We build vending and catering cabinets and sell them from a catalogue to operators in offices, stations and shopping centres. Several now ask for an indoor robotic coffee kiosk that serves hot and iced drinks without staff.

1. We expect to sell 200 a year.
2. It must fit 2.3 m wide, 1.7 m deep and 2.65 m high. Staff have a 0.8 m aisle at the sides and back; the public has the front.
3. Empty mass: 800 kg at most. It is rolled into place and levelled on uneven floors.
4. Supply is 220 V, single phase, with a 5 kW peak. Sites have no water pipe or drain.
5. The menu is coffee, milk, powder drinks, six syrups, ice, printed foam and a fitted lid.
6. It uses our 12 oz paper cup: 90 mm rim, 110 mm high, 10 mm more for each nested cup. Handling must be good for 1 kg.
7. Between visits it needs at least 250 cups and 100 litres of water.
8. Two people can order at once, and two drinks can wait for collection. Everything the public touches lies 0.65 to 1.5 m above the floor.
9. Watching the drink being made sells it: give at least 1 m² of clear view.
10. Nobody on the public side may reach moving machinery, even while taking a drink. Opening a door to the robot's area must stop it.
11. Spills must drain, and surfaces under the drinks must stand daily washing.
12. Aim for a works cost of EUR 20,000, with no more than EUR 15,000 of dedicated tooling.

We are sheet-metal workers with a small machine shop. Our largest sheet is 3 x 1.5 m, and two fitters do final assembly.

**Design reasoning**

**Where the cup has to go**

The stations set the robot. Cups, ice, syrup, coffee, powder, printer, lids, lid press and two collection points must all stand round one arm, behind a window. I put the deck at 1,000 mm, with water and electrics below it, and the arm near the middle. The farthest call is the front cup outlet, 705 mm across and 305 mm forward of the arm's axis: 768 mm. The arm reaches 140 + 200 + 200 + 250 = 790 mm.

A gantry would keep the deck free, but its beam would have to pass above the cup magazines, which rise to 1,878 mm, and the menu display hangs down to 1,714 mm in its way. A six-axis arm could reach everything, but a cup only needs to stay upright. With 1 kg at 0.79 m and about 6 kg of links at 0.4 m, its shoulder would hold 31 Nm all day, and several axes would need brakes. I choose a SCARA arm on a lifting carriage: every rotary axis is vertical, so gravity loads only the lift.

The column turns as well as the shoulder. The carriage comes out through slots on one side, and the powder mixer and printer stand farther back than the column. With a fixed column and the shoulder at its ±85° limits, they would lie 484 and 534 mm from the elbow, beyond the 450 mm that forearm and hand reach.

**Five axes and a gripper**

About the column I take 1 kg at 0.79 m, 6 kg of links as if at 0.48 m, since the far ones count most, and 0.5 kg·m² for the geared-up rotor: 2.5 kg·m². Reaching 120°/s in 0.2 s takes 2.5 x 10.5 = 26 Nm. A 0.7 Nm motor through an 80:1 strain-wave reducer gives 56 Nm before losses, and I rate it at 36 Nm. The shoulder sees about 1 kg·m² and needs 10.5 Nm to reach 150°/s in 0.25 s; 0.32 Nm through 50:1 is rated at 11 Nm, and at 23 Nm for short peaks such as this. The elbow needs less but uses the same module, which saves a second set of parts. The wrist has a smaller one, rated at 2.8 Nm.

The lift carries about 9.7 kg: 95 N of weight, plus 29 N to reach 300 mm/s in 0.1 s. The 0.64 Nm servo on a 10 mm lead screw gives 0.64 x 2π / 0.010 = 402 N before losses, rated at 350 N. A ball screw runs back under load, so this servo has the arm's only brake. Travel is 255 mm.

With the arm straight out, the guide blocks carry about 31 Nm: 1 kg at 0.75 m, 6 kg at 0.36 m and 2.7 kg at 0.1 m. The blocks are 43 mm apart, so each pair takes 720 N. That short base also multiplies any play about 17 times at the cup. Longer spacing costs lift travel inside the column, so this stays open: the blocks' preload, and the play that outlets, printer and lid press allow, must be worked out before release. A milled 6061 spine carries the rails, and the screw's bearings sit in the foot and head bolted to its ends; the 170 mm extruded shell only covers them.

The gripper's 0.3 Nm motor turns an 18-tooth pinion of 9 mm radius between two racks: 33 N, or about 17 N a finger. I count on 15 N. At a friction of 0.5 two pads hold 15 N; 1 kg lifted at 3 m/s² needs 12.8 N. The jaws open from 60 to 112 mm, so they pass a 90 mm lid. The worm gear holds the cup when power is cut.

The base's drive board is on the control panel; the others ride in the arm, near their motors. Otherwise the leads of all the outer motors and encoders would have to pass through the joints, whose cable tubes are only 9 mm inside at the shoulder and elbow, and 7 mm at the wrist. As it is, one 4 mm bus runs through. Its slack hangs in a loop inside the column.

**Handing out a drink without opening the cell**

A hatch straight through the front at deck height would open onto the arm. Instead the cup stands on a platform in a 108 mm port and sinks 254 mm, to the sill of a 180 x 190 mm hatch. A shutter closes the port above it, and only then does the hatch door drop. Guard switches watch both. If neither is seen shut, the safety relay cuts the arm's 48 V and the station drives' 24 V, and so sets the lift's brake. A touched safety edge, any of three stop buttons or any of the cell's four side door leaves does the same. So does any of the three lower leaves that lock, and so open first, as staff could touch the pickup slides behind them, which push with up to 60 N; their switches share the relay's last input, in series. A hand in an open hatch can reach the cup lift too, so two more outputs of the safety relay feed the lifts' drives, each only while its hatch is seen shut.

**Cabinet**

Doors take up most of the sides and back, so the skins can't brace it. A welded frame of 40 x 40 x 3 mm tube does. Two deck beams under the arm are joined by a 10 mm plate, and each has a strut to the floor, so the base is not left on 1,140 mm spans.

Skins are 2 mm DC01, laser-cut, folded and powder-coated. Doors, side boxes and roof are made the same way from 2 mm aluminium: in steel they would weigh 244 kg instead of 84 kg, and the 800 kg limit outweighs the cost aim. The widest blank, the roof's 1,906 x 1,436 mm, fits your 3 x 1.5 m sheet. Hinges and bolt guides are aluminium too, so that they can be welded on. The door switches barely sense aluminium, so each faces a 4 mm steel target glued behind its leaf; one that came off would stop the arm. The tooling limit rules out press tools and injection moulds: the three ABS station covers are vacuum-formed, hatch frames are routed from plate, and cup tubes are sawn from stock. Arm links are milled, which needs only fixtures at 200 a year. The deck, pans, grates and pickup chambers are 304 stainless. Pans drain by hose to a 28-litre bucket, and each chamber's floor is a sump of about 1 litre, enough for two spilt cups.

Coffee machine, ice maker, milk fridge, powder unit, printer, heater and pumps are bought, as are the enclosed screw slides. Water stands in six 19-litre containers. Ten cup tubes of 429 mm, in two turrets, hold about 32 cups each.

**Building and servicing it**

The frame and fixed skins are welded and coated first. Window, lining, deck and pickup chambers follow. The arm is built and wired on a bench, then lowered in whole, before the stations. Coffee machine and ice maker slide in through the back doors and come out the same way. The basement units come next, then the roof with its light and display, which at about 53 kg, lifted to over 2 m, needs a hoist, and the doors last. Station covers lift off keyhole studs for cleaning.

**Check against the brief**

- Volume: not shown. The processes suit 200 a year, but that is nearly one kiosk every working day for two fitters, whose assembly time must be worked out.
- Size: met, at 2,024 mm over the side boxes, about 1,520 mm from terminals to rear header, and 2,385 mm high, against 2,300, 1,700 and 2,650 mm. Door leaves are up to 624 mm wide with their lips, inside the 0.8 m aisle.
- Mass: not shown yet. The estimate is about 743 kg empty, against 800 kg. With steel doors, side boxes and roof it would be about 905 kg, and with only the roof in steel still about 824 kg. The 57 kg to spare must also carry cables, hoses and the lid turret and trays named below, so these must be added to the sum before release, and the kiosk is to be weighed.
- Rolling and levelling: to be tested. On an uneven floor two diagonal castors can carry nearly everything, and someone will move it full: with 1,600 N of water and waste that is about 453 kg each, if the weight is central. Castors rated 500 kg would leave only a tenth to spare, so these are rated 750 kg.
- Power: met, within 5,000 W. Coffee machine, heater, ice maker and fridge can draw 2,700 + 1,500 + 300 + 70 = 4,570 W together, and screens, lights and computer 168 W. That would leave about 260 W for arm and stations, whose supplies can give 720 W, and 960 W for 3 s. So a priority relay beside the breakers switches the water heater off while the coffee machine draws more than 5 A: 4,570 - 1,500 + 168 + 960 = 4,198 W, or about 4,320 W if the supplies lose a tenth. Below 5 A, or 1,100 W, both may run, and the sum is about 4,220 W.
- No plumbing: met with six containers and a 28-litre bucket. Whether the bucket lasts from visit to visit depends on how much the machines rinse, which must be added up.
- Menu: every station is there; drink quality is to be tested.
- Cup and 1 kg: met for the axes by the figures above; the grip, on a wet cup or in a fast turn, is to be tested.
- Stock: met for cups and water, with about 320 cups for the 250 asked and 114 litres for the 100, but missed for lids, which have a single 331 mm tube and will need filling more often. A turret for 250 lids must feed it from above, as the syrup cabinet has no room inside; whether it fits under the ceiling, with space to fill it, depends on their pitch and must be checked.
- Two orders and two collections: met, with two terminals and two pickup chambers. Between the limits of 650 and 1,500 mm, hatch openings start at 746 mm, straw and napkin pockets at 780 mm, and terminals end at 1,344 mm.
- View: met, against 1 m². The window is 1.51 m², about 1.2 m² after terminals, light strips and display.
- Guarding: to be tested as a safety function. The arm can reach past the glass; only zones in its controller keep it off walls and stations. A tempered pane could fall to crumbs at a blow and open the cell, so the window is laminated from two 3 mm panes. It must still be tested against the arm's hardest blow.
- Spills and washing: stainless but not yet shown to drain at the filling points, missed between them. Drained stainless pans lie under every filling point, and the pickup chambers drain too; the flat deck between them has to be wiped. Loose trays that slope to the pans must cover it, if a carried cup, which hangs lower than the hand, clears them. Pans and chamber floors are still flat in the model and need a fall to their drains. Draining is to be tested.
- Cost and tooling: not costed. Steel skins, bought appliances, the shared joint module and the lack of injection moulds serve them; the aluminium doors and roof cost extra. Both sums, against EUR 20,000 and EUR 15,000, are due before release; tooling includes the column shell's extrusion die and the vacuum-forming moulds.

**Open points**

- The model that follows has neither the lid turret, the sloping trays nor the falls in pans and chamber floors.
- All three hold up its release, as do the sums left open above.

design.py (build123d, millimetres) builds the pieces and their assembly, and ends with product, the parts list, where each made piece names the folder of its shop programs. Part 1 of 6:

FILE: design.py
"""Robotic coffee kiosk: a welded cabinet, the drink stations on its deck, and the lifting SCARA arm that serves them."""
import math
from collections import namedtuple
from functools import cache

from build123d import *


UP, DOWN, RIGHT, LEFT, BACK, FRONT = (0, 0, 1), (0, 0, -1), (1, 0, 0), (-1, 0, 0), (0, 1, 0), (0, -1, 0)
CUT = Mode.SUBTRACT


def grid(xs, ys):
    return [(x, y) for x in xs for y in ys]


def both(v, middle=0):
    return (middle - v, middle + v)


def polar(r, angle, centre=(0, 0)):
    return (centre[0] + r * math.cos(math.radians(angle)), centre[1] + r * math.sin(math.radians(angle)))


def circle(pcd, count, start=0, centre=(0, 0)):
    return [polar(pcd / 2, start + 360 * k / count, centre) for k in range(count)]


def seats(way, level, points):
    """Where screw heads bear: they look along way, from that level on its axis; the points give the other two coordinates."""
    axis = [abs(v) for v in way].index(1)
    return [Plane((*p[:axis], level, *p[axis:]), z_dir=way).location for p in map(tuple, points)]


def within(places, inner):
    return [p * q for p in (places if isinstance(places, list) else [places]) for q in inner]


def seen_from(place, outer):
    return [place.inverse() * q for q in outer]


# ---------------------------------------------------------------- fits and threads
PRESS, SLIP, BOND = 0.012, 0.04, 0.05  # on the diameter: interference, a pilot's play, a glue gap
K5, H7, WAVE_GAP = 0.006, 0.02, 0.5  # a thin motor bearing: tight on its shaft, sliding in its seat, and the room for its wave washer
LEAD_IN = 0.5
PITCH = {2.5: 0.45, 3: 0.5, 4: 0.7, 5: 0.8, 6: 1, 8: 1.25}
CLEAR = {2.5: 2.9, 3: 3.4, 4: 4.5, 5: 5.5, 6: 6.6, 8: 9}
HEADS = {  # diameter, height, key
    "ISO4762": {2.5: (4.5, 2.5, 2), 3: (5.5, 3, 2.5), 4: (7, 4, 3), 5: (8.5, 5, 4), 6: (10, 6, 5), 8: (13, 8, 6)},
    "ISO7380": {3: (5.7, 1.65, 2), 4: (7.6, 2.2, 2.5), 5: (9.5, 2.75, 3), 6: (10.5, 3.3, 4)},
    "ISO10642": {3: (6.72, 1.86, 2), 4: (8.96, 2.48, 2.5)}}
BEARINGS = {"6800": (10, 12.9, 19, 5), "6001": (12, 17.1, 28, 8), "6802": (15, 17.9, 24, 5), "6803": (17, 19.9, 26, 5), "6805": (25, 28.8, 37, 7)}  # bore, inner ring, outside, width
SEAT = {size: outside - PRESS for size, (_, _, outside, _) in BEARINGS.items()}  # N7
CLINCH, RIVET_NUT = {4: (5.4, 7.9), 5: (6.4, 8.7)}, {5: (7, 11), 6: (9, 14)}  # hole and body; hole and length
CLINCH_D, GROMMET_D, STUD_D, GRINDING = {d: hole for d, (hole, _) in CLINCH.items()}, 24, 5, 0.3

# ---------------------------------------------------------------- cabinet
WIDTH, DEPTH, HEIGHT, DECK = 1800, 1300, 2180, 1000
SHEET, TUBE, TUBE_WALL, LIP, UPSTAND = 2, 40, 3, 20, 25  # the frame under the skins
FRAME_Z, FRAME_TOP = 130, HEIGHT - SHEET
FLOOR, DECK_RAIL_Z = FRAME_Z + TUBE, DECK - SHEET - TUBE / 2
POST_X, POST_Y = (WIDTH - TUBE) / 2, (DEPTH - TUBE) / 2
SPAN_X, SPAN_Y, PAN_W = WIDTH - 2 * TUBE, DEPTH - 2 * TUBE, WIDTH - 2 * LIP - 4
ARM_X, ARM_Y, PEDESTAL = -55, -60, (220, 260, 10)
BEAM_X = (-640, ARM_X - (PEDESTAL[0] + TUBE) / 2, ARM_X + (PEDESTAL[0] + TUBE) / 2, 640)
BEAM_LENGTH, BEAM_HOLES, STRUT_LENGTH = SPAN_Y - 2 * TUBE, (-545, 120), DECK_RAIL_Z - TUBE / 2 - FLOOR - SHEET
DECK_SCREWS = seats(UP, DECK, grid(BEAM_X, BEAM_HOLES))
FOOT_PLATE, CASTOR_Y = (280, 120, 12), 490
FOOT_PLATES = [Pos(sx * (WIDTH - FOOT_PLATE[0]) / 2, y, FRAME_Z - FOOT_PLATE[2]) * Rot(0, 0, 90 - 90 * sx) for sx, y in grid((-1, 1), both(CASTOR_Y))]
CASTOR_SCREWS = seats(DOWN, -5, grid(both(35), both(35)))
SKIRT_Z, SKIRT_R = 60, 62
WINDOW_W, SILL, WINDOW_TOP, GLASS = 1654, 1050, 1965, 6.8
WINDOW_PANEL, HATCH_PANEL, LOWER_PANEL = (972, FRAME_TOP - TUBE), (668, 970), (FLOOR, 666)  # bottom and top of the three front panels
KICK_W, KICK_Z, KICK_R, KICK_NOTCH = 1700, (110, 662), 60, (500, 280, 75)
STIFFENER_X, STIFFENER_Z = (-560, -185, 185, 560), (FLOOR, DECK - 6)  # channels behind the front panels, beside each hatch
GRILLE_X, GRILLE_Z, GRILLE = 110, 842, (66, 4, 8, 5)  # slot length, width, pitch, count
WALLS = {"left": (Location(), -1), "right": (Location(), 1),  # those with doors; the back is a right wall turned round
         "back": (Pos(0, (DEPTH - WIDTH) / 2) * Rot(0, 0, 90), 1)}
POST_Z, BACK_POST_Z = (FRAME_Z, FRAME_TOP), (FLOOR, FRAME_TOP - TUBE)
REAR_W, REAR_H = (SPAN_X - DEPTH) / 2, BACK_POST_Z[1] - BACK_POST_Z[0]  # a panel on each side of the back doors
REAR_X, FAN_AT, FAN_PITCH = both((DEPTH + REAR_W) / 2), grid((0,), both(REAR_H / 2 - 102)), 105
REAR_PANELS = [Plane((x, DEPTH / 2, sum(BACK_POST_Z) / 2), x_dir=RIGHT, z_dir=FRONT).location for x in REAR_X]
FAN_HOLES = seats(DOWN, 0, grid(both(FAN_PITCH / 2), both(FAN_PITCH / 2)))
FAN_SCREWS, LOUVRE, LOUVRE_X, LOUVRE_Z = within([Pos(p) for p in FAN_AT], FAN_HOLES), (200, 168), (-345, -135), 1530
REAR_STOPS, STOP_HOLE = seats(BACK, DEPTH / 2, grid(REAR_X, (900,))), 22.3  # outside, an arm's length from the side and back doors
BAND_Z, LINING_TOP, LINING_T, LINING_STRIP_X, LINING_STRIP_W = 2032, 1915, 1, -590, 24
DOOR_GAP, DOORS = 3, {"upper": (DECK + 1, BAND_Z - 3), "lower": (FLOOR + 3, DECK - SHEET - TUBE - 3)}
DOOR_W = (SPAN_Y - 3 * DOOR_GAP) / 2
BAND_W = (SPAN_Y - DOOR_GAP) / 2  # the seam between the doors runs on through the band over them
BANDS = [place * Plane((side * WIDTH / 2, y, (BAND_Z + FRAME_TOP - TUBE) / 2), x_dir=BACK, z_dir=(-side, 0, 0)).location
         for place, side in WALLS.values() for y in both((BAND_W + DOOR_GAP) / 2)]
HINGE_R, HINGE_L, HINGE_OFF, HINGE_INSET, DOOR_SWING = 5, 80, 6, 120, 112  # its pin lies so far off the post, and its knuckle flush with the door
HINGE_T = 3
HINGE_SCREWS = seats(RIGHT, HINGE_T - HINGE_OFF, grid(both(25), (TUBE / 2 - HINGE_R,)))  # inside the shut door
LOCK_X, LOCK_D, LOCK_FLATS, LOCK_SQUARE, CAM_Z = DOOR_W / 2 - 28, 19, 16, 6, (LIP + 0.05, LIP + 2.5)  # double-D cut-out 19 x 16
CAM_SCREW = seats(UP, CAM_Z[1], [(0, 0)])
BOLT_X, BOLT_D, BOLT_THROW = DOOR_W / 2 - 30, 8, 20
DOOR_EARTH = Pos(70 - DOOR_W / 2, 0, SHEET) * Rot(0, 0, 90)
DOOR_SWITCHES = [Pos(side * (POST_X - 35), y, DECK) * Rot(0, 0, 90 - 90 * side) for side, y in grid((-1, 1), both(60))]  # one for each leaf of the robot's cell
DOOR_SWITCH_SCREWS = seats(DOWN, -SHEET, grid((0,), both(11)))
LOWER_SWITCHES = [Pos(side * (POST_X - 35), -50, FLOOR + SHEET) * Rot(0, 0, 90 - 90 * side) for side in (-1, 1)] + [Pos(380, 590, FLOOR + SHEET) * Rot(0, 0, 90)]  # for the lower leaves that lock
TARGET = (36, 36, 4)  # steel, on the aluminium doors' inner faces
TARGETS = [p * Plane((x, 0, 39), x_dir=BACK, z_dir=LEFT).location for p, x in zip(DOOR_SWITCHES + LOWER_SWITCHES, [53] * 6 + [58])]
SIDE_BOX, SIDE_BOX_Y, SIDE_BOX_Z = (112, 460, 382, 112), -290, 560  # out, along, high, height of the slanted bottom; its depth and bottom
HEADER_W, HEADER_D, HEADER_R, HEADER_RETURN = 1910, 1440, 50, 120
HEADER_Z, HEADER_SHOULDER, HEADER_TOP, CREST = 2149, 2325, 2385, (1762, 1372)
CORNICE, JOIST_Y = (30, 50, 2), (-363, 200)  # its section, and two more of it across the roof
CORNICE_LENGTHS = (WIDTH + 2 + 2 * CORNICE[0], DEPTH + 2)
ROOF_SCREWS = seats(UP, HEIGHT, grid(both(600), both(POST_Y)) + grid(both(POST_X), both(400)))
CEILING_W, CEILING_Y, CEILING_Z, CEILING_SLOPE = 1700, (-340, 590), 1920, 11
CEILING = Pos(0, CEILING_Y[1], CEILING_Z) * Rot(180 - CEILING_SLOPE, 0, 0)  # y runs up the slope, z looks down
CEILING_SCREWS = seats(UP, HEIGHT, grid((-700, 0, 700), (CEILING_Y[0] + 18, CEILING_Y[1] - 18)))
RISER_X = 676
CEILING_PORTS = seats(BACK, CEILING_Y[1], [(RISER_X, FRAME_TOP - 60)]) + seats(FRONT, CEILING_Y[0], [(150, FRAME_TOP - 40)])  # for cables
ANTENNA_AT, ANTENNA, ANTENNA_STUD, ANTENNA_NUT = Pos(RISER_X, 450, HEIGHT), (50, 15), (12, 14), (17, 4)  # the router's, on the roof behind the header
LIGHT_OUT, LIGHT_IN, LIGHT_H, DIFFUSER = (1616, 900, 455, 25), (1410, 560, 515, 130), 8, 3  # width, length, middle, corner
LIGHT_SCREWS = seats(UP, LIGHT_H + DIFFUSER, grid((-755, 0, 755), (60, 850)))  # only snug, so that the diffuser slides under them; a nylon patch on each thread keeps it so
DISPLAY, DISPLAY_AT, VESA, HANGER = (630, 366, 36), Pos(0, -384, 1911), 100, (160, 4, 36)  # VESA 100; the hanger
DISPLAY_TAB = (45, 14)  # its remote control's eye
VESA_SCREWS = seats(BACK, HANGER[1], grid(both(VESA / 2), both(VESA / 2)))
HANGER_SCREWS = seats(UP, HEIGHT, grid(both(55), (DISPLAY_AT.position.Y - 20,)))

# ---------------------------------------------------------------- terminals and hatches
TERMINAL, TERMINAL_R, TERMINAL_EDGE, TERMINAL_X, TERMINAL_LEAN = (200, 380, 22), 18, 3, 695, 18
TERMINAL_Y, TERMINAL_Z, WEDGE, WEDGE_Z = -716, 1156, (120, 60, 3), 1014
TERMINALS = [Pos(x, TERMINAL_Y, TERMINAL_Z) * Rot(90 - TERMINAL_LEAN, 0, 0) for x in both(TERMINAL_X)]
SCREEN, SCREEN_Y, READER, READER_Y = (162, 262), 40, (44, 44), -124
TERMINAL_BACK_T, DOUBLER, DOUBLER_X, DOUBLER_Z = 5, (228, 52, 10), 740, 1004
DOUBLERS = [Plane((side * DOUBLER_X, SHEET - DEPTH / 2, DOUBLER_Z), x_dir=(side, 0, 0), z_dir=BACK).location for side in (-1, 1)]
TERMINAL_SCREWS = seats(DOWN, -TERMINAL_BACK_T, grid(both(94.5), (-150, 40)))
PORT_X, PORT_Y, PORT_D, PLATFORM_H = 370, -505, 108, 13
PORTS = [Pos(x, PORT_Y, DECK) for x in both(PORT_X)]
HATCH, HATCH_Z, BEZEL, BEZEL_EDGE, APRON_H = (180, 190), 841, (205, 216, 10), 2, 32
BEZELS = [Plane((x, -DEPTH / 2, HATCH_Z), x_dir=RIGHT, z_dir=FRONT).location for x in both(PORT_X)]
BEZEL_SCREWS = seats(DOWN, -SHEET, grid(both(96.5), both(70)))
CHAMBER_W, CHAMBER_Y, CHAMBER_H = 200, (-133, 135), 375
SUMP_Y, SUMP_Z = (CHAMBER_Y[0], 80), (-300, -274)  # the chamber's floor is a pan that takes two full cups
CHAMBER_SCREWS = seats(UP, 0, grid(both(CHAMBER_W / 2 + 16), (-35, 80)))
SLIDE_H, SLIDE_REACH, LIFT_DROP, HATCH_DROP, PRESS_DROP = 45, 90, 254, 200, 80  # height over the carriage; carriage to cup axis; strokes
CARRIAGE_SCREWS, ARM_W, ARM_T, ARM_DROP = grid(both(12), (0,)), 48, 4, 33
CUP_LIFT = Pos(0, CHAMBER_Y[1], -PLATFORM_H - ARM_DROP)  # a slide's origin: its base, under the carriage at the top of its stroke
DOOR_LIFT = Pos(CHAMBER_W / 2 + SHEET, -85, -100) * Rot(0, 0, 90)
HATCH_DOOR_Y, HATCH_DOOR_Z, SAFETY_EDGE = CHAMBER_Y[0] - 1 - SHEET, (-259, -70), (208, 6, 15)
SHUTTER_W, SHUTTER_STROKE, SHUTTER_GAP, SHUTTER_EAR = 124, 125, 1, (139, 214)  # it closes the deck's port before the hatch opens
SHUTTER_SLIDE, SHUTTER_OPEN = Plane((94, 190, -SHEET), x_dir=RIGHT, z_dir=FRONT).location, Pos(0, SHUTTER_STROKE)
SHUTTER_SCREWS = within(SHUTTER_SLIDE, seats(FRONT, -SLIDE_H - SHEET, CARRIAGE_SCREWS))
SHUTTER_WEB_X, SENSOR, GUARD_GAP = SHUTTER_SLIDE.position.X - 28, (32, 14, 10), 1.5  # a guard switch senses at its -x end, and its lead leaves by the other
GUARDS = [Plane((-CHAMBER_W / 2 - SHEET, -116, -80), x_dir=BACK, z_dir=LEFT).location,  # they see the shut hatch's back, and the web of the shut shutter's ear
          Plane((SHUTTER_WEB_X - GUARD_GAP - SENSOR[0] / 2, CHAMBER_Y[1] + SHEET, -30), x_dir=LEFT, z_dir=BACK).location]
PLATFORM_SCREWS = seats(DOWN, -ARM_T, grid((0,), both(16)))
SENSORS = [Plane((-CHAMBER_W / 2 - SHEET, y, z), x_dir=BACK, z_dir=LEFT).location for y, z in ((0, -200), (-108, -150))]  # for the cup, and for a hand
SENSOR_HOLES, TAIL = grid(both(12.7), (0,)), (10, 12, 25)  # a drain's hose tail: bore, outside, length
SENSOR_SCREWS = seats(DOWN, -SHEET, SENSOR_HOLES)

# ---------------------------------------------------------------- stations; a stand's outline runs anticlockwise, and is open behind
STAND_GAP, STAND_FOOT, STAND_MARGIN = 4.5, 26, 40
BREW, BREW_H = Pos(-326, 240, DECK), 710
BREW_PLAN = [(-165, 360), (-165, 30), (0, 30), (0, 0), (526, 0), (526, 360)]
HOPPER_LID, HOPPER_AT = (266, 220, 33), (273, 210)
COFFEE, COFFEE_AT, ICE, ICE_AT = (312, 320, 680), BREW * Pos(338, 196), (310, 310, 660), BREW * Pos(20, 200)
APPLIANCE_SCREWS, APPLIANCE_FOOT = seats(DOWN, -SHEET, grid((0,), both(110))), (28, 12)  # their feet leave room for the rims round the deck's holes
SHROUD, WIDE_SHROUD, SHROUD_DEPTH, SHROUD_WALL, SHROUD_DRAFT, SHROUD_TOP = (227, 528), (257, 564), 110, 2, 3, 707
OUTLET, WIDE_OUTLET, SHROUD_GAP = (160, 12, 68), (124, 26), 1
SHROUDS = [BREW * Pos(x, -SHROUD_GAP, SHROUD_TOP - SHROUD[1] / 2) * Rot(90, 0, 0) for x in (-48, 402)]
BRACKET_W, BRACKET_H = 130, 270
ICE_BRACKET, COFFEE_BRACKET = BREW * Pos(-79, 30, 465), BREW * Pos(402, 0, 465)
HOOKS, HOOK, HOOK_LIFT = seats(FRONT, 0, grid(both(BRACKET_W / 2 - 15), both(100))), (5.4, 4, 7), 12  # keyhole studs: shank, neck, head
GROUNDS_AT, DECK_COLLAR, DECK_COLLAR_Z = (-100, 400), (76, 80), (-30, 10)  # the spent coffee falls through one collar, the arm's cables rise through another
CHUTE_D, CHUTE_WALL, CHUTE_L, CHUTE_IN, ICE_SPOUT = 50, 1.5, 103, 13, (40, 6)  # it reaches so far behind the wall, and the ice maker's spout so far into it
CHUTE_HOLE = BREW * Pos(-79, 30, 285)
CHUTE_AT = CHUTE_HOLE * Pos(0, CHUTE_IN, CHUTE_IN)
NOZZLE_D, NOZZLE_WALL, NOZZLE_R, NOZZLE_RUN, NOZZLE_DROP, NOZZLE_BAR_T = 12, 1, 24, 75, 106, 3
SYRUP_HOSE, DRINK_HOSE = (2, 4), (5, 8)  # bore and outside; a nozzle only guides its hose, which a bush holds at the mouth
SPOUT_BAR, SPOUT_X, SPOUT_REACH = BREW * Pos(446, 0, 239), both(13), 58
POWDER, POWDER_W, POWDER_DEPTH, POWDER_H = Pos(415, 230, DECK), 380, 370, 488
POWDER_PLAN = [(-POWDER_W / 2, 320), (-POWDER_W / 2, 0), (POWDER_W / 2, 0), (POWDER_W / 2, 320)]
POWDER_BRACKET, MIXER_AT = POWDER * Pos(16, 0, 335), POWDER * Pos(16, 0, 330)
POWDER_SHROUD = POWDER * Pos(16, -SHROUD_GAP, SHROUD_TOP - WIDE_SHROUD[1] / 2) * Rot(90, 0, 0)
DISPENSER_AT, MIXER_SCREWS = POWDER * Pos(0, 188, POWDER_H + SHEET), seats(BACK, SHEET, grid((0,), both(40)))
POWDER_PORTS = [MIXER_AT * seats(BACK, SHEET, [(0, 0)])[0], POWDER * seats(DOWN, POWDER_H, [(0, 270)])[0]]
FRIDGE, FRIDGE_AT, FRIDGE_PLINTH = (230, 390, 490), Pos(735, 385, DECK), 40  # its door swings out over the deck's upstand
FRIDGE_SCREWS = seats(DOWN, -SHEET, [(-50, -130), (50, 130)])
SYRUP, SYRUP_BOX, SYRUP_Z, SOFT_R = Pos(-523, 15, DECK), (333, 510), (333, 694), 18
SYRUP_PLAN = [(-333, -215), (-142, -215), (-142, 215), (-333, 215)]
SYRUP_BAR, SYRUP_X, SYRUP_REACH = SYRUP * Pos(0, -13, 398) * Rot(0, 0, 90), [35 * (k - 2.5) for k in range(6)], 32
SHELF = SYRUP * Pos(0, 0, SYRUP_Z[0] + SHEET)
LID_DROPPER, PRINTER, PUMPS = SHELF * Pos(-85, -183), SHELF * Pos(-140, 178), SHELF * Pos(-115, -6)
BOTTLES = [SHELF * Pos(x, y) for x, y in grid((-288, -206), (-150, -65, 20))]
SHELF_SCREWS, SHELF_PORT = seats(DOWN, -SHEET, [(-15, -50), (0, 50)]), SHELF * Pos(-247, 80)
PRINTER_SCREWS, PRINT_HEAD = seats(DOWN, -SHEET, grid(both(95), both(55))), (55, -10)
Drip = namedtuple("Drip", "at size drain")
DRIPS, DRIP_DEPTH = [Drip((-515, -5), (130, 300), (0, 110)),  # under the syrup nozzles
                     Drip((307, 165), (420, 130), (-150, 0)), Drip((-381, 175), (110, 170), (0, 45))], 30  # under spouts and mixer, and under the ice chute
LID_PRESS, PRESS_X, PRESS_W, PRESS_H = Pos(-600, -400, DECK), (-256, -65), 230, 469
PRESS_HEAD_Z, PRESS_HEAD, CUP_REST_Z, CUP_REST_T, CUP_REST_GAP, PRESS_BLOCK = 330, (60, 96, 90, 18), 160, 3, 84, (145, 66, 98)
PRESS_HOLLOW, BULKHEAD_T, PRESS_VENT, PRESS_VENT_Z = 8, 4, (60, 8), 440
PRESS_LIFT = Pos(-SLIDE_REACH - SLIDE_H, 0, PRESS_HEAD_Z + ARM_DROP) * Rot(0, 0, 90)
PRESS_SCREWS = seats(DOWN, -SHEET, grid((-225, -105), both(PRESS_W / 2 - 15)))
CUP_REST_SCREWS = seats(RIGHT, PRESS_X[1] + CUP_REST_T, grid(both(30), (CUP_REST_Z - 22,)))
CUPS, TURRET_Y, HOUSING_R, HOUSING_X, HOUSING_Z, CUP_PLATE_T = Pos(705, -280, DECK), 160, 150, -190, (308, 438), 4
CUP_PLAN = [(-227, -240), (120, -240), (120, 240), (-227, 240)]
CHEEK = [(-196, 74), (-129, 217), (-135, 253), (-166, 278), (-172, 308)]
TURRETS = [CUPS * Pos(0, y, HOUSING_Z[1]) * Rot(0, 0, turn) for y, turn in ((-TURRET_Y, 126), (TURRET_Y, 216))]  # x points to the outlet
TUBES, TUBE_PCD, CUP_TUBE, DISC, TURRET_Z = 5, 186, (100, 2), (298, 5), (3, 432)
TURRET_POST_D, TURRET_SHAFT, TURRET_SOCKET, OUTLET_D, DROPPER_SEAT = 35, 12, 24, 94, 28
LID_TUBE_H = SYRUP_Z[1] - SYRUP_Z[0] - SHEET - DROPPER_SEAT
TURRET_MOTOR_SCREWS, DROPPER_SCREWS = seats(UP, 0, circle(44, 3, 60)), circle(114, 3, 0)
GLIDES = [Pos(p) for p in circle(286, 3, 60)]  # they take a push on the turret off the motor's shaft
TURRET_FLAT, SET_SCREW_TURN = 1, 36  # the set screw bears on the flat of the gearmotor's shaft
SET_SCREW = Rot(0, 0, SET_SCREW_TURN) * seats(RIGHT, TURRET_SHAFT / 2 - TURRET_FLAT + 10, [(0, 20)])[0]
INDEX_AT, MAGNET_D = (-50, 0), 6  # a magnet in the lower disc stands over a switch when the first tube is over the outlet
INDEX = Pos(*INDEX_AT, -CUP_PLATE_T) * Rot(0, 0, 90) * Rot(180, 0, 0)
INDEX_SCREWS = within(INDEX, seats(DOWN, -CUP_PLATE_T, SENSOR_HOLES))

# ---------------------------------------------------------------- lower cabinet
BASEMENT = Pos(0, 0, FLOOR + SHEET)
RACK, RACK_SIZE, WATER_D = BASEMENT * Pos(-570, 135), (584, 870, 200), 270
WATER_AT = grid(both(145), (-285, 0, 285))
RACK_SCREWS = seats(UP, SHEET, grid(both(200), both(RACK_SIZE[1] / 2 + 14)))
BUCKET, BIN, TANK = within(BASEMENT, [Pos(175, 410), Pos(-115, 420), Pos(-40, 110)])
HEATER, VALVES, *WATER_PUMPS = within(BASEMENT, [Pos(300, 50), Pos(-235, 200), Pos(250, -240), Pos(-60, -240)])
UNIT_SCREWS, PUMP_SCREWS, VALVE_Y = seats(UP, 3, grid((0,), both(140))), seats(UP, 3, grid(both(45), (0,))), [40 * (k - 2.5) for k in range(6)]
WATER_SCREWS = within([HEATER, VALVES], UNIT_SCREWS) + within(WATER_PUMPS, PUMP_SCREWS)
INLET, INLET_D, INTAKE_AT = Pos(810, 205, FLOOR), 25, (760, -100)
CONTROL, CONTROL_H = BASEMENT * Pos(640, -160), 700
CONTROL_PLAN = [(-140, -400), (0, -400), (0, 400), (-140, 400)]
PANEL = CONTROL * Plane.YZ.location  # x along the panel, y up, z out of it
RAIL_Y, RAIL_LENGTH = (590, 360), 740
RAIL_SCREWS = seats(UP, 1, [(175 * k, 0) for k in range(-2, 3)])
GEAR = {  # on 35 mm rail to EN 60715: row, middle, width, height, depth
    "Isolator": (0, 318, 54, 85, 70), "Leakage breaker": (0, 263, 36, 85, 70), "Breakers": (0, 189, 90, 85, 70), "Contactor": (0, 118, 45, 80, 90),
    "Terminal blocks": (0, 35, 110, 55, 40), "Station contactor": (0, -55, 45, 80, 90), "Motion controller": (0, -143, 100, 100, 75),
    "Safety relay": (0, -220, 45, 100, 115), "Station controller": (0, -300, 110, 100, 60),
    "Supply 48 V": (1, 285, 86, 125, 135), "Supply 24 V": (1, 195, 63, 125, 120), "Supply 12 V": (1, 125, 40, 125, 120),
    "Fuses": (1, 65, 56, 80, 100), "Computer": (1, -45, 150, 130, 60),
    "Router": (1, -165, 45, 110, 90), "Brake chopper": (1, -235, 40, 110, 100)}
END_CLAMP, CLAMPED = (9.5, 50, 40), [("Isolator", 1), ("Station controller", -1), ("Supply 48 V", 1),
                                     ("Supply 48 V", -1), ("Supply 24 V", -1), ("Brake chopper", -1)]  # beside which unit, and on which side
STOP_AT, BASE_BOARD = PANEL * Pos(-330, 470), PANEL * Pos(-280, 240, 6)
EARTHS = [PANEL * Pos(-5, 470), BASEMENT * Pos(700, 205), Pos(780, -180, DECK - SHEET) * Rot(180, 0, 0)]  # on the panel, the floor pan and the deck

# ---------------------------------------------------------------- joint modules; z = 0 is the face of the link that carries one
JointSize = namedtuple("JointSize", "ring_d ring_h ring_pcd out_d out_pcd screw pilot_d shaft_d bearing seat_d bore tube_d stator_d stator_bore stator_h housing_d cap_pcd hub flange_d")
TINY = JointSize(72, 12, 65, 52, 44, 3, 36, 15, "6802", 17, 11, 9, 44, 25, 9, 56, 50, 6, 72)  # size 14 strain-wave unit: wrist; its housing's flange is the pilot
SMALL = JointSize(80, 14, 72, 60, 52, 3, 44, 17, "6803", 19.5, 13, 11, 50, 30, 14, 62, 56, 6, 79.7)  # size 17: shoulder and elbow
LARGE = JointSize(110, 18, 100, 84, 72, 4, 62, 25, "6805", 28.5, 20, 18, 69, 42, 20, 82, 75.5, 10, 109.7)  # size 25: base
Stack = namedtuple("Stack", "shaft ring flange bearing floor stator cap rim lid encoder top")
OUTPUT_Z, RING_Z, LINK_GAP, DOWEL_D, DOWEL_HOLE, SPIGOT_H, BUSH_D = 2, 4, 1, 3, 2.98, 0.8, 8
HUB_H = LINK_GAP + OUTPUT_Z + 1.5


def stack(j):
    """Heights through a joint module."""
    ring, width = RING_Z + j.ring_h, BEARINGS[j.bearing][3]
    floor = ring + 1 + width
    cap = floor + j.stator_h + 1
    lid = cap + width + WAVE_GAP + 1
    return Stack(RING_Z + 4, ring, ring + 5, ring + 1, floor, floor + 0.5, cap, cap + 1.5, lid, lid + 0.5, lid + 3)


def ring_screws(j):
    return seats(DOWN, RING_Z + j.screw, circle(j.ring_pcd, 6, 30))


def output_screws(j):
    return seats(DOWN, -LINK_GAP - 6, circle(j.out_pcd, 6))


def cap_screws(j):
    return seats(UP, stack(j).lid, circle(j.cap_pcd, 4, 45))


def reader_screws(j):
    return seats(UP, stack(j).lid + 3, grid((reader_x(j),), both(7)))


def lead_x(j):
    """Where the motor's leads pass the cap."""
    return -(BEARINGS[j.bearing][2] + j.stator_d) / 4


def reader_x(j):
    return j.shaft_d / 2 + 11


def dowel_at(j):
    return polar(j.out_pcd / 2, 30)


# ---------------------------------------------------------------- arm
COLUMN = Pos(ARM_X, ARM_Y, DECK)
BASE_W, BASE_H, BASE_R, BASE_PCD = 230, 74, 30, 160  # its bolt circle
BASE_SCREWS = seats(DOWN, -SHEET - PEDESTAL[2], circle(BASE_PCD, 6))
BASE_JOINT = Pos(0, 0, BASE_H) * Rot(180, 0, 0)
COLUMN_D, COLUMN_WALL, COLUMN_FLAT, COLUMN_TOP, CAP_H, CAP_R, COLLAR_D, COLLAR_TOP = 170, 3, 72, 575, 15, 10, 176, 130
SLOT_X, SLOT_W, SLOT_TOP, BROW = 29, 15, 490, (78, 46, 10, 527)
CAP_GROOVES, CAP_GROOVE = (70, 98, 126), (7, 1.5)  # the rings round the cap's boss: inside diameters; width and depth
FOOT_Z = BASE_H + LINK_GAP + LARGE.hub
SPINE_Z, SPINE_W, SPINE_Y, CHANNEL_W, HEAD_T = (FOOT_Z + 10, 490), 116, (-31, 1), 50, 20  # all inside the column
HEAD_TOP = SPINE_Z[1] + HEAD_T
SPINE_ENDS = grid(both(50), (-22, -8))
FOOT_SCREWS = seats(UP, SPINE_Z[0], grid(both(71), (-3,)) + grid(both(40), (57,)))
SPINE_FOOT_SCREWS, SPINE_HEAD_SCREWS = seats(DOWN, FOOT_Z + 5.5, SPINE_ENDS), seats(UP, HEAD_TOP - 5.5, SPINE_ENDS)
PIN, PIN_TIGHT, PIN_FREE = (5, 12), 4.98, 5.02  # the dowels that keep collar, foot, spine and head in line
SPINE_PINS, COLLAR_PINS = grid(both(36), (-15,)), grid(both(60), (30,))
SHELL_SCREWS = [Rot(0, 0, a) * seats(BACK, COLUMN_D / 2, [(0, z)])[0] for a in both(50) for z in (SPINE_Z[1] + 10, COLUMN_TOP - CAP_H - 6)]
GUIDE_X, GUIDE_Z, GUIDE_LENGTH, BLOCK_Z, GUIDE_W, GUIDE_SHOULDER = 41, 97, 360, (135, 178), 15, 2  # MGN15 rails and blocks
GUIDE_SCREWS = seats(FRONT, SPINE_Y[0] - 5.5, grid(both(GUIDE_X), range(GUIDE_Z + 20, GUIDE_Z + GUIDE_LENGTH, 40)))
SLIDER_Y, SLIDER_W, SLIDER_Z = (-55.5, -47), 116, (114, 224, 239)
BUFFER, BUFFER_NOTCH = (15, 10), (32, 7, 6.5)  # the slider meets the lower buffer in a notch (width, depth, corner), and the upper one with its tab
BLOCK_HOLES = grid(both(12.5), both(10))
BLOCK_SCREWS = seats(FRONT, SLIDER_Y[0], [(x + u, z + v) for x, z in grid(both(GUIDE_X), BLOCK_Z) for u, v in BLOCK_HOLES])
SCREW_Y, SCREW_LEAD, NUT_BLOCK, NUT_D, NUT_Z = -27, 10, (48, 40, 40), 28, 150  # SFU1610 ball screw
NUT_SCREWS = seats(DOWN, NUT_Z - 10, circle(38, 4, 45, (0, SCREW_Y)))
NUT_BLOCK_SCREWS = seats(FRONT, SLIDER_Y[0], grid(both(19), (NUT_Z + 21, NUT_Z + 33)))
LIFT_BELT_SPAN, LIFT_PULLEY_D, LIFT_PULLEY_Z = 67.5, 30.7, HEAD_TOP + 9  # HTD 5M, 20 teeth, belt 235
PULLEY_H, PULLEY_HUB, SCREW_END, SHAFT_FLAT, PULLEY_SCREW = 14, (22, 8), 10, 0.5, 6  # a set screw in each hub bears on its shaft's flat
SERVO_AT, SERVO_PILOT, SERVO_FLANGE, SERVO_SHAFT = Pos(0, SCREW_Y + LIFT_BELT_SPAN, HEAD_TOP), 50, 6.5, 11  # 60 mm servo flange
SERVO_PLATE_T, RETAINER_T, TAKE_UP = 6, 3, 1.5
SERVO_SCREWS, SERVO_PLATE_SCREWS = seats(DOWN, -SERVO_FLANGE, circle(70, 4, 45)), seats(UP, SERVO_PLATE_T, grid(both(42), (-20, 8)))
RETAINER_SCREWS = seats(UP, HEAD_TOP + RETAINER_T, grid(both(23), (SCREW_Y,)))
LIMITS = [Plane((SPINE_W / 2, SPINE_Y[0] + 12, z), x_dir=BACK, z_dir=RIGHT).location for z in (100, 439)]  # they sense the guide blocks
LIMIT_SCREWS = seats(UP, 5, grid((-5, 4), (16,)))
COLUMN_BOARDS = [Plane((0, SPINE_Y[1] + 4, z), x_dir=LEFT, z_dir=BACK).location for z in (200, 290)]
BOARD, BOARD_R, BOARD_HOLES = (66, 46, 1.6), 4, grid(both(29), both(19))
BOARD_SCREWS = seats(UP, BOARD[2], BOARD_HOLES)
PLUGS = {"in": (-14, -17), "out": (14, -17), "motor": (-14, 17), "sensors": (14, 17), "brake": (0, -19)}  # keyed sockets on the board
CHIP, CHIP_AT = (15.9, 11, 3.6), Pos(-14, -0.6, BOARD[2])  # the motor's bridge; its heat leaves by the top
LARGE_SINK, SMALL_SINK, FIN_PITCH = (33, 22, 25), (17, 17, 6), 4  # for the 200 W motors, and for the rest
SINK_AT = CHIP_AT * Pos(-SMALL_SINK[0] / 2, 0, CHIP[2])
SHOULDER_OFFSET, LINK_LENGTH, LINK_W, CUP_REACH = 140, 200, 100, 250
NOSE_Z, NOSE_H, NOSE_BACK, UPPER_H, FORE_H, HAND_H, NECK_H, COVER_T, EDGE_R = 192, 65, 65, 64, 41, 36, 13, 3, 4
SHOULDER_POSE, ELBOW_POSE = -30, 120
NOSE = COLUMN * Pos(0, -SHOULDER_OFFSET, NOSE_Z) * Rot(0, 0, -90)
UPPER = NOSE * Pos(0, 0, -LINK_GAP - UPPER_H) * Rot(0, 0, SHOULDER_POSE)
ELBOW = UPPER * Pos(LINK_LENGTH, 0)
FORE = ELBOW * Pos(0, 0, -LINK_GAP - FORE_H) * Rot(0, 0, ELBOW_POSE)
WRIST = FORE * Pos(LINK_LENGTH, 0)
HAND = WRIST * Pos(0, 0, -LINK_GAP - NECK_H - HAND_H)
WRIST_JOINT, HAND_HUB = Pos(LINK_LENGTH, 0, -NECK_H), Pos(0, 0, HAND_H + LINK_GAP)  # the wrist's reducer hangs in the hand's neck
TONGUE_W, TONGUE_Z, TONGUE_TIP = 12, (8, 32), -44  # as the nose sees them
NOSE_PORT = (36, 48, 60.5, 39)  # half width, bottom, top and depth of the cables' way in
TONGUE_SCREWS = seats(DOWN, TONGUE_Z[0], grid((-49.5, -59), both(SLOT_X)))
NOSE_COVER_SCREWS = seats(DOWN, 0, grid((32,), both(32)) + grid((-54,), both(43)))
COVER_SEAM = (147.8, 148.2)
UPPER_COVER_SCREWS, ELBOW_COVER_SCREWS = seats(DOWN, 0, grid((-32,), both(32)) + grid((141,), both(43))), seats(DOWN, 0, grid(both(32, LINK_LENGTH), both(32)))
FORE_COVER_SCREWS, WRIST_COVER_SCREWS = seats(DOWN, 0, grid((0, 141), both(45))), seats(DOWN, 0, grid((156, LINK_LENGTH), both(45)))
HAND_COVER_SCREWS = seats(DOWN, 0, grid((-50, 54), both(39)))
STANDOFF, STANDOFF_D = 8, 4.2
UPPER_BOARD, FORE_BOARD, HAND_BOARD = Pos(95, 0, STANDOFF), Pos(0, 0, STANDOFF) * Rot(0, 0, 90), Pos(-38, 0, STANDOFF) * Rot(0, 0, 90)
HAND_REAR, HAND_HEAD, NECK_D, HAND_ROOF, HAND_R = (-85, 88), (62, 135, 124), 82, 28, 2  # from, width; from, to, width
JAW_RAIL_X, JAW_RAIL_L, JAW_Y, JAW_Z, GRIP_D, GRIP_RANGE = 118, 110, 23, (6, 18), 76, (60, 112)  # MGN9 rail and blocks
JAW_RAIL_SCREWS = seats(DOWN, HAND_ROOF - 3, grid((JAW_RAIL_X,), range(-40, 41, 20)))
JAW_HOLES = grid(both(7.5), both(5))
GEAR_X, GEAR_M, GEAR_TEETH, RACK_Z, RACK_Y, PAD_T = 88, 1, 18, (10, 16), (-25, 37), 3
FINGER_ARC, PAD_ARC, PAD_H, GRIP_SHAFT, GRIP_FLAT, BACKLASH = (35, 156), (52, 128), 10, 4, 1.5, 0.06
RACK_GAPS = range(round(RACK_Y[0] / math.pi / GEAR_M), round(RACK_Y[1] / math.pi / GEAR_M) + 1)
RACK_HOLES = grid((GEAR_M * GEAR_TEETH / 2 + 4,), both(7, JAW_Y))  # from the pinion's axis
GRIP_MOTOR_SCREWS = seats(DOWN, HAND_ROOF - 3, grid((GEAR_X - 12,), both(17)))
LIFT_RANGE = (-15, 240)


# ================================================================ features that many pieces share
def block(x, y, z, mode=Mode.ADD):
    with Locations((sum(x) / 2, sum(y) / 2, sum(z) / 2)):
        Box(abs(x[1] - x[0]), abs(y[1] - y[0]), abs(z[1] - z[0]), mode=mode)


def disc(d, z, at=((0, 0),), mode=Mode.ADD):
    with Locations(*[(x, y, sum(z) / 2) for x, y in at]):
        Cylinder(d / 2, abs(z[1] - z[0]), mode=mode)


def slab(x, y, z, r, mode=Mode.ADD):
    """A block with round upright corners."""
    with BuildSketch(Plane.XY.offset(z[0])) as plan:
        with Locations((sum(x) / 2, sum(y) / 2)):
            RectangleRounded(x[1] - x[0], y[1] - y[0], r)
    extrude(plan.sketch, z[1] - z[0], mode=mode)


def stadium(x, width, z, mode=Mode.ADD):
    with BuildSketch(Plane.XY.offset(z[0])) as plan:
        with Locations((sum(x) / 2, 0)):
            SlotCenterToCenter(x[1] - x[0], width)
    extrude(plan.sketch, z[1] - z[0], mode=mode)


def prism(way, corners, span, mode=Mode.ADD):
    """An outline of (u, v) or (u, v, radius), drawn out along RIGHT (y, z), BACK (x, z) or UP (x, y)."""
    plane = {RIGHT: Plane.YZ.offset(span[0]), BACK: Plane.XZ.offset(-span[0]), UP: Plane.XY.offset(span[0])}[way]
    with BuildSketch(plane) as outline:
        Polygon(*[c[:2] for c in corners], align=None)
        for c in corners:
            if len(c) > 2:
                fillet(outline.vertices().sort_by_distance(c[:2])[0], c[2])
    extrude(outline.sketch, span[1] - span[0], dir=way, mode=mode)


def turned(profile, at=(0, 0), mode=Mode.ADD):
    """A profile of (diameter, z), revolved about an upright axis."""
    with BuildSketch(Plane((*at, 0), x_dir=RIGHT, z_dir=FRONT)) as section:
        Polygon(*[(d / 2, z) for d, z in profile], align=None)
    revolve(section.sketch, Axis((*at, 0), UP), mode=mode)


def seat_bore(d, mouth, floor, at=(0, 0)):
    """A bore with a lead-in at its mouth."""
    lead = math.copysign(LEAD_IN, floor - mouth)
    turned([(0, mouth), (d + 2 * LEAD_IN, mouth), (d, mouth + lead), (d, floor), (0, floor)], at, CUT)


def holes(places, d, depth, above=0):
    with Locations(*[p * Pos(0, 0, (above - depth) / 2) for p in places]):
        Cylinder(d / 2, depth + above, mode=CUT)


def slots(places, d, depth, turn=0):
    """Holes that are drawn out along x, or turned from it, for a belt's take-up or a plastic's growth."""
    with BuildSketch(*[Plane(p) for p in places]) as openings:
        SlotCenterToCenter(2 * TAKE_UP, d, rotation=turn)
    extrude(openings.sketch, -depth, mode=CUT)


def tapped(places, d, depth):
    """Blind threads to that depth under the screw heads, with the tap drill's hole and point beyond."""
    core, run = d - PITCH[d], 1.6 * PITCH[d]
    holes(places, d, depth)
    holes(places, core, depth + run)
    with Locations(*[p * Pos(0, 0, -depth - run - 0.091 * core) for p in places]):
        Cone(0, core / 2, 0.182 * core, mode=CUT)


def blind(places, d, depth):
    """Reamed holes, with the drill's point beyond."""
    holes(places, d, depth)
    with Locations(*[p * Pos(0, 0, -depth - 0.091 * d) for p in places]):
        Cone(0, d / 2, 0.182 * d, mode=CUT)


def counterbored(places, d, depth, above):
    holes(places, CLEAR[d], depth)
    holes(places, math.ceil(HEADS["ISO4762"][d][0] + 0.5), 0, above)


def countersunk(places, d, depth):
    head = HEADS["ISO10642"][d][0] + 0.1
    holes(places, CLEAR[d], depth)
    with Locations(*[p * Pos(0, 0, -head / 4) for p in places]):
        Cone(0, head / 2, head / 2, mode=CUT)


def fold(way, points, span, t=SHEET, radii=None):
    """Sheet that lies to the left of the points and is bent at each inner one."""
    line = [Vector(p) for p in points]
    runs = [(b - a).normalized() for a, b in zip(line, line[1:])]
    lefts = [Vector(-run.Y, run.X) for run in runs]
    back = [p + (a + b) * (t / (1 + a.dot(b))) for p, a, b in zip(line, lefts[:1] + lefts, lefts + lefts[-1:])]
    near, far = [(p.X, p.Y) for p in line], [(p.X, p.Y) for p in back]
    for k, r in enumerate(radii or [t] * (len(line) - 2), 1):
        turns_left = runs[k - 1].cross(runs[k]).Z > 0
        near[k], far[k] = (*near[k], r + t * turns_left), (*far[k], r + t * (not turns_left))
    prism(way, near + far[::-1], span)


def tray(w, h, depth=LIP, low=True, high=True):
    """A pan on z = 0 with relieved corners; low, high: whether the edges at -y and +y are flanged too."""
    relief = 2 * SHEET + 0.5
    fold(BACK, [(-w / 2, depth), (-w / 2, 0), (w / 2, 0), (w / 2, depth)], (-h / 2 + relief * low, h / 2 - relief * high))
    fold(RIGHT, [(-h / 2, depth)] * low + [(-h / 2, 0), (h / 2, 0)] + [(h / 2, depth)] * high, both(w / 2 - relief))


def stand_legs(plan):
    """For the two free legs of a stand: the way each runs, its place across that, which way is inward, and the span of its foot."""
    for (a, b), other in (((plan[0], plan[1]), plan[-1]), ((plan[-1], plan[-2]), plan[0])):
        along = int(a[0] == b[0])
        sign = math.copysign(1, b[along] - a[along])
        yield (RIGHT, BACK)[along], a[1 - along], math.copysign(1, other[1 - along] - a[1 - along]), sorted((a[along], b[along] - sign * STAND_MARGIN))


def stand(plan, height):
    """A wall folded along the plan, with a foot turned in under each free leg."""
    fold(UP, plan, (STAND_GAP, height))
    for way, across, inward, span in stand_legs(plan):
        fold(way, [(across, 30), (across, 0), (across + inward * STAND_FOOT, 0)][::int(inward)], span)
    holes(stand_screws(plan), CLINCH_D[5], 2 * SHEET)


def stand_screws(plan):
    return seats(DOWN, -SHEET, [(along, across + 15 * inward)[::1 if way == RIGHT else -1]
                                for way, across, inward, (a, b) in stand_legs(plan) for along in both(max((b - a) / 2 - 45, 30), (a + b) / 2)])


def box_tube(w, h, wall, length):
    """Rectangular tube along x, about its middle."""
    with BuildSketch(Plane.YZ) as section:
        RectangleRounded(w, h, 1.5 * wall)
        RectangleRounded(w - 2 * wall, h - 2 * wall, 0.5 * wall, mode=CUT)
    extrude(section.sketch, length / 2, both=True)


def round_top(part, r, z=None):
    """Rounds the outer edge of the level face at z, or of the highest one."""
    level = part.faces().filter_by(Plane.XY)
    face = level.sort_by(Axis.Z)[-1] if z is None else min(level, key=lambda f: abs(f.center().Z - z))
    fillet(face.outer_wire().edges(), r)


# ================================================================ joint modules
@cache
def make_joint_housing(j):
    z, outer, spigot, flange = stack(j), BEARINGS[j.bearing][2], j.pilot_d - SLIP, j.flange_d
    with BuildPart() as housing:
        turned([(0, z.ring - SPIGOT_H), (spigot - 0.6, z.ring - SPIGOT_H), (spigot, z.ring - SPIGOT_H + 0.3),
                (spigot, z.ring), (flange - 1, z.ring), (flange, z.ring + LEAD_IN),
                (flange, z.flange - LEAD_IN), (flange - 1, z.flange), (j.housing_d, z.flange), (j.housing_d, z.rim), (0, z.rim)])
        seat_bore(j.stator_d + BOND, z.rim, z.stator)
        disc(j.stator_d - 4, (z.floor, z.stator), mode=CUT)
        seat_bore(outer + H7, z.floor, z.bearing)
        disc(outer - 3, (0, z.bearing), mode=CUT)
        holes(ring_screws(j), CLEAR[j.screw], z.flange)
        tapped(cap_screws(j), 3, z.lid - z.rim + 7)
    return housing.part


@cache
def make_joint_cap(j):
    z, (_, _, outer, width) = stack(j), BEARINGS[j.bearing]
    with BuildPart() as cap:
        turned([(0, z.cap), (j.stator_d - 1, z.cap), (j.stator_d, z.cap + LEAD_IN), (j.stator_d, z.rim), (j.housing_d, z.rim), (j.housing_d, z.lid), (0, z.lid)])
        seat_bore(outer + H7, z.cap, z.cap + width + WAVE_GAP)
        disc(outer - 3, (z.cap, z.lid), mode=CUT)
        holes(cap_screws(j), CLEAR[3], 10)
        holes(reader_screws(j), 2.5, 12)
        disc(BUSH_D, (z.cap, z.lid), [(lead_x(j), 0)], CUT)
    return cap.part


@cache
def make_rotor_shaft(j, spare=0):
    """spare: what is left on the bearing seats for grinding."""
    z, d, tip, lead = stack(j), j.shaft_d + K5 + spare, j.shaft_d + K5 - 1, LEAD_IN + spare / 2
    with BuildPart() as shaft:
        turned([(j.bore, z.shaft), (tip, z.shaft), (d, z.shaft + lead), (d, z.floor), (j.seat_d, z.floor),
                (j.seat_d, z.cap), (d, z.cap), (d, z.top - lead), (tip, z.top), (j.bore, z.top)])
    return shaft.part


@cache
def make_cable_tube(j):
    """Turns with the driven link, and keeps the cable off the fast shaft."""
    d, start, end = j.tube_d - BOND, -LINK_GAP - j.hub, stack(j).top + 0.5
    with BuildPart() as tube:
        turned([(j.tube_d - 2, start), (d - 0.6, start), (d, start + 0.3), (d, end - 0.3), (d - 0.6, end), (j.tube_d - 2, end)])
    return tube.part


@cache
def make_reducer_ring(j):
    z = stack(j)
    with BuildPart() as ring:
        turned([(j.out_d + 0.1, RING_Z), (j.ring_d, RING_Z), (j.ring_d, z.ring), (j.pilot_d, z.ring), (j.pilot_d, z.ring - 1.5), (j.out_d + 0.1, z.ring - 1.5)])
        counterbored(ring_screws(j), j.screw, j.ring_h, j.screw)
    return ring.part


@cache
def make_reducer_output(j):
    top = stack(j).ring - 1.55
    with BuildPart() as output:
        turned([(j.pilot_d, OUTPUT_Z), (j.out_d, OUTPUT_Z), (j.out_d, top), (j.pilot_d, top), (j.pilot_d, RING_Z + 3),
                (j.tube_d + 2, RING_Z + 3), (j.tube_d + 2, RING_Z), (j.pilot_d, RING_Z)])
        holes(output_screws(j), j.screw, 18)
        disc(DOWEL_D + 0.03, (OUTPUT_Z, OUTPUT_Z + 5), [dowel_at(j)], CUT)
    return output.part


@cache
def make_ring(bore, outside, z0, z1):
    """Stators, rotors, wave generators, encoder rings, seals and spacers."""
    with BuildPart() as ring:
        disc(outside, (z0, z1))
        disc(bore, (z0, z1), mode=CUT)
    return ring.part


def make_wave_generator(j):
    return make_ring(j.shaft_d + K5 + BOND, j.pilot_d - 0.2, stack(j).shaft, stack(j).ring - 1)


def make_wave_washer(j):
    """Loads both bearings, and lets the one in the cap slide."""
    _, _, outer, width = BEARINGS[j.bearing]
    return make_ring(outer - 4, outer - 0.4, stack(j).cap + width - 0.2, stack(j).cap + width + WAVE_GAP)  # drawn without its waves


def make_stator(j):
    return make_ring(j.stator_bore, j.stator_d, stack(j).stator, stack(j).stator + j.stator_h)


def make_rotor(j):
    return make_ring(j.seat_d + BOND, j.stator_bore - 1, stack(j).stator + 2, stack(j).stator + j.stator_h - 2)


def make_encoder_ring(j):
    return make_ring(j.shaft_d + K5 + BOND, j.shaft_d + 12, stack(j).encoder, stack(j).top)


@cache
def make_encoder_reader(j):
    with BuildPart() as reader:
        slab(both(4.5, reader_x(j)), both(10), (stack(j).lid, stack(j).lid + 3), 1.5)
        holes(reader_screws(j), CLEAR[2.5], 3)
    return reader.part


def module_seat(j, place, start, depth):
    """The bore that a module is pushed into, and the threads that hold it."""
    with BuildPart(mode=Mode.PRIVATE) as room:
        turned([(0, start), (j.ring_d + SLIP + 1, start), (j.ring_d + SLIP, start + LEAD_IN), (j.ring_d + SLIP, stack(j).flange),
                (j.housing_d + 2, stack(j).flange), (j.housing_d + 2, depth), (0, depth)])
    add(place * room.part, mode=CUT)
    tapped(within(place, ring_screws(j)), j.screw, {3: 26, 4: 31.5}[j.screw])


def output_hub(j, place):
    """The boss and pilot by which a link hangs on a module's output."""
    pilot, top = j.pilot_d - SLIP, HUB_H - LINK_GAP
    with BuildPart(mode=Mode.PRIVATE) as boss:
        turned([(0, -LINK_GAP), (j.out_d, -LINK_GAP), (j.out_d, OUTPUT_Z), (pilot, OUTPUT_Z), (pilot, top - LEAD_IN), (pilot - 1, top), (0, top)])
    add(place * boss.part)
    counterbored(within(place, output_screws(j)), j.screw, 10, j.screw + 1)
    holes(within(place, seats(UP, RING_Z, [(0, 0)])), j.tube_d, j.hub + 6)
    holes(within(place, seats(UP, OUTPUT_Z, [dowel_at(j)])), DOWEL_HOLE, j.hub + 4)


# ================================================================ base and column
def column_section(inset, z, mode=Mode.ADD, corner=8):
    """The column's outline, round with a flat front, set in by so much."""
    with BuildSketch(Plane.XY.offset(z[0])) as section:
        Circle(COLUMN_D / 2 - inset)
        with Locations((0, inset - COLUMN_FLAT)):
            Rectangle(COLUMN_D, COLUMN_D, align=(Align.CENTER, Align.MAX), mode=CUT)
        fillet(section.vertices().group_by(Axis.Y)[0], corner + 6 - inset)
    extrude(section.sketch, z[1] - z[0], mode=mode)


def make_arm_base():
    with BuildPart() as base:
        slab(both(BASE_W / 2), both(BASE_W / 2), (0, BASE_H), BASE_R)
        round_top(base, EDGE_R)
        with BuildSketch() as pockets:
            RectangleRounded(BASE_W - 12, BASE_W - 12, BASE_R - 6)
            Circle(LARGE.ring_d / 2 + 7, mode=CUT)
            for angle in (0, 60, 120):
                Rectangle(2 * BASE_W, 18, rotation=angle, mode=CUT)
            fillet([v for v in pockets.vertices() if abs(math.hypot(v.X,
                v.Y) * math.sin(math.radians((math.degrees(math.atan2(v.Y, v.X)) + 30) % 60 - 30))) < 9.01], 10)
        extrude(amount=BASE_H - 12, mode=CUT)
        module_seat(LARGE, BASE_JOINT, 0, BASE_H)
        tapped(BASE_SCREWS, 8, 28)
    return base.part


def make_collar():
    with BuildPart() as collar:
        disc(COLLAR_D, (BASE_H + LINK_GAP, COLLAR_TOP))
        column_section(-0.3, (FOOT_Z, COLLAR_TOP), CUT)
        output_hub(LARGE, BASE_JOINT)
        holes(FOOT_SCREWS, 5, 21)
        disc(PIN_FREE, (BASE_H, FOOT_Z), COLLAR_PINS, CUT)
    return collar.part


def make_column_foot():
    with BuildPart() as foot:
        column_section(COLUMN_WALL + 0.3, (FOOT_Z, SPINE_Z[0]))
        seat_bore(SEAT["6800"], SPINE_Z[0], SPINE_Z[0] - BEARINGS["6800"][3], (0, SCREW_Y))
        disc(16, (FOOT_Z, SPINE_Z[0]), [(0, SCREW_Y)], CUT)
        disc(22, (FOOT_Z, SPINE_Z[0]), [(0, 2)], CUT)  # the cable
        counterbored(SPINE_FOOT_SCREWS, 5, 10, 6)
        holes(FOOT_SCREWS, CLEAR[5], 10)
        disc(PIN_TIGHT, (FOOT_Z, SPINE_Z[0]), SPINE_PINS + COLLAR_PINS, CUT)
    return foot.part

def make_spine():
    with BuildPart() as spine:
        block(both(SPINE_W / 2), SPINE_Y, SPINE_Z)
        block(both(GUIDE_X - GUIDE_W / 2), (SPINE_Y[0] - GUIDE_SHOULDER, SPINE_Y[0]), SPINE_Z)  # the rails are pushed against it
        block(both(CHANNEL_W / 2), (SPINE_Y[0] - GUIDE_SHOULDER, SPINE_Y[1] - 6), SPINE_Z, CUT)
        prism(BACK, [(-12, SPINE_Z[0]), (12, SPINE_Z[0]), (12, SPINE_Z[0] + 45, 8), (-12, SPINE_Z[0] + 45, 8)], SPINE_Y, CUT)  # the cable
        tapped(GUIDE_SCREWS, 3, 13.5)
        tapped(SPINE_FOOT_SCREWS, 5, 17.5)
        tapped(SPINE_HEAD_SCREWS, 5, 26.5)
        blind(seats(DOWN, SPINE_Z[0], SPINE_PINS) + seats(UP, SPINE_Z[1], SPINE_PINS), PIN_FREE, PIN[1] / 2 + 2)
        tapped(within(LIMITS, LIMIT_SCREWS), 3, 11)
        tapped(within(COLUMN_BOARDS, BOARD_SCREWS), 3, 13)
    return spine.part


def make_column_head():
    with BuildPart() as head:
        column_section(COLUMN_WALL + 0.3, (SPINE_Z[1], HEAD_TOP))
        seat_bore(SEAT["6001"], HEAD_TOP, HEAD_TOP - 2 * BEARINGS["6001"][3], (0, SCREW_Y))
        disc(24, (SPINE_Z[1], HEAD_TOP), [(0, SCREW_Y)], CUT)
        slab(both(31), both(30.5 + TAKE_UP, SERVO_AT.position.Y), (SPINE_Z[1], HEAD_TOP), 6.5, CUT)  # the servo lifts out through it
        tapped(within(SERVO_AT, SERVO_PLATE_SCREWS), 4, 13.5)
        tapped(RETAINER_SCREWS, 4, 11.5)
        counterbored(SPINE_HEAD_SCREWS, 5, HEAD_T, 6)
        disc(PIN_TIGHT, (SPINE_Z[1], HEAD_TOP), SPINE_PINS, CUT)
        tapped(SHELL_SCREWS[::2], 3, 11)
    return head.part


def make_servo_plate():
    half = [(50, -32, 4), (50, 16, 4), (31, 32, 4)]
    with BuildPart() as plate:
        prism(UP, half + [(-x, y, r) for x, y, r in half[::-1]], (0, SERVO_PLATE_T))
        disc(SERVO_PILOT + 0.3, (0, SERVO_PLATE_T), mode=CUT)
        holes(SERVO_SCREWS, 4, SERVO_FLANGE + SERVO_PLATE_T)
        slots(SERVO_PLATE_SCREWS, CLEAR[4], SERVO_PLATE_T, 90)
    return plate.part
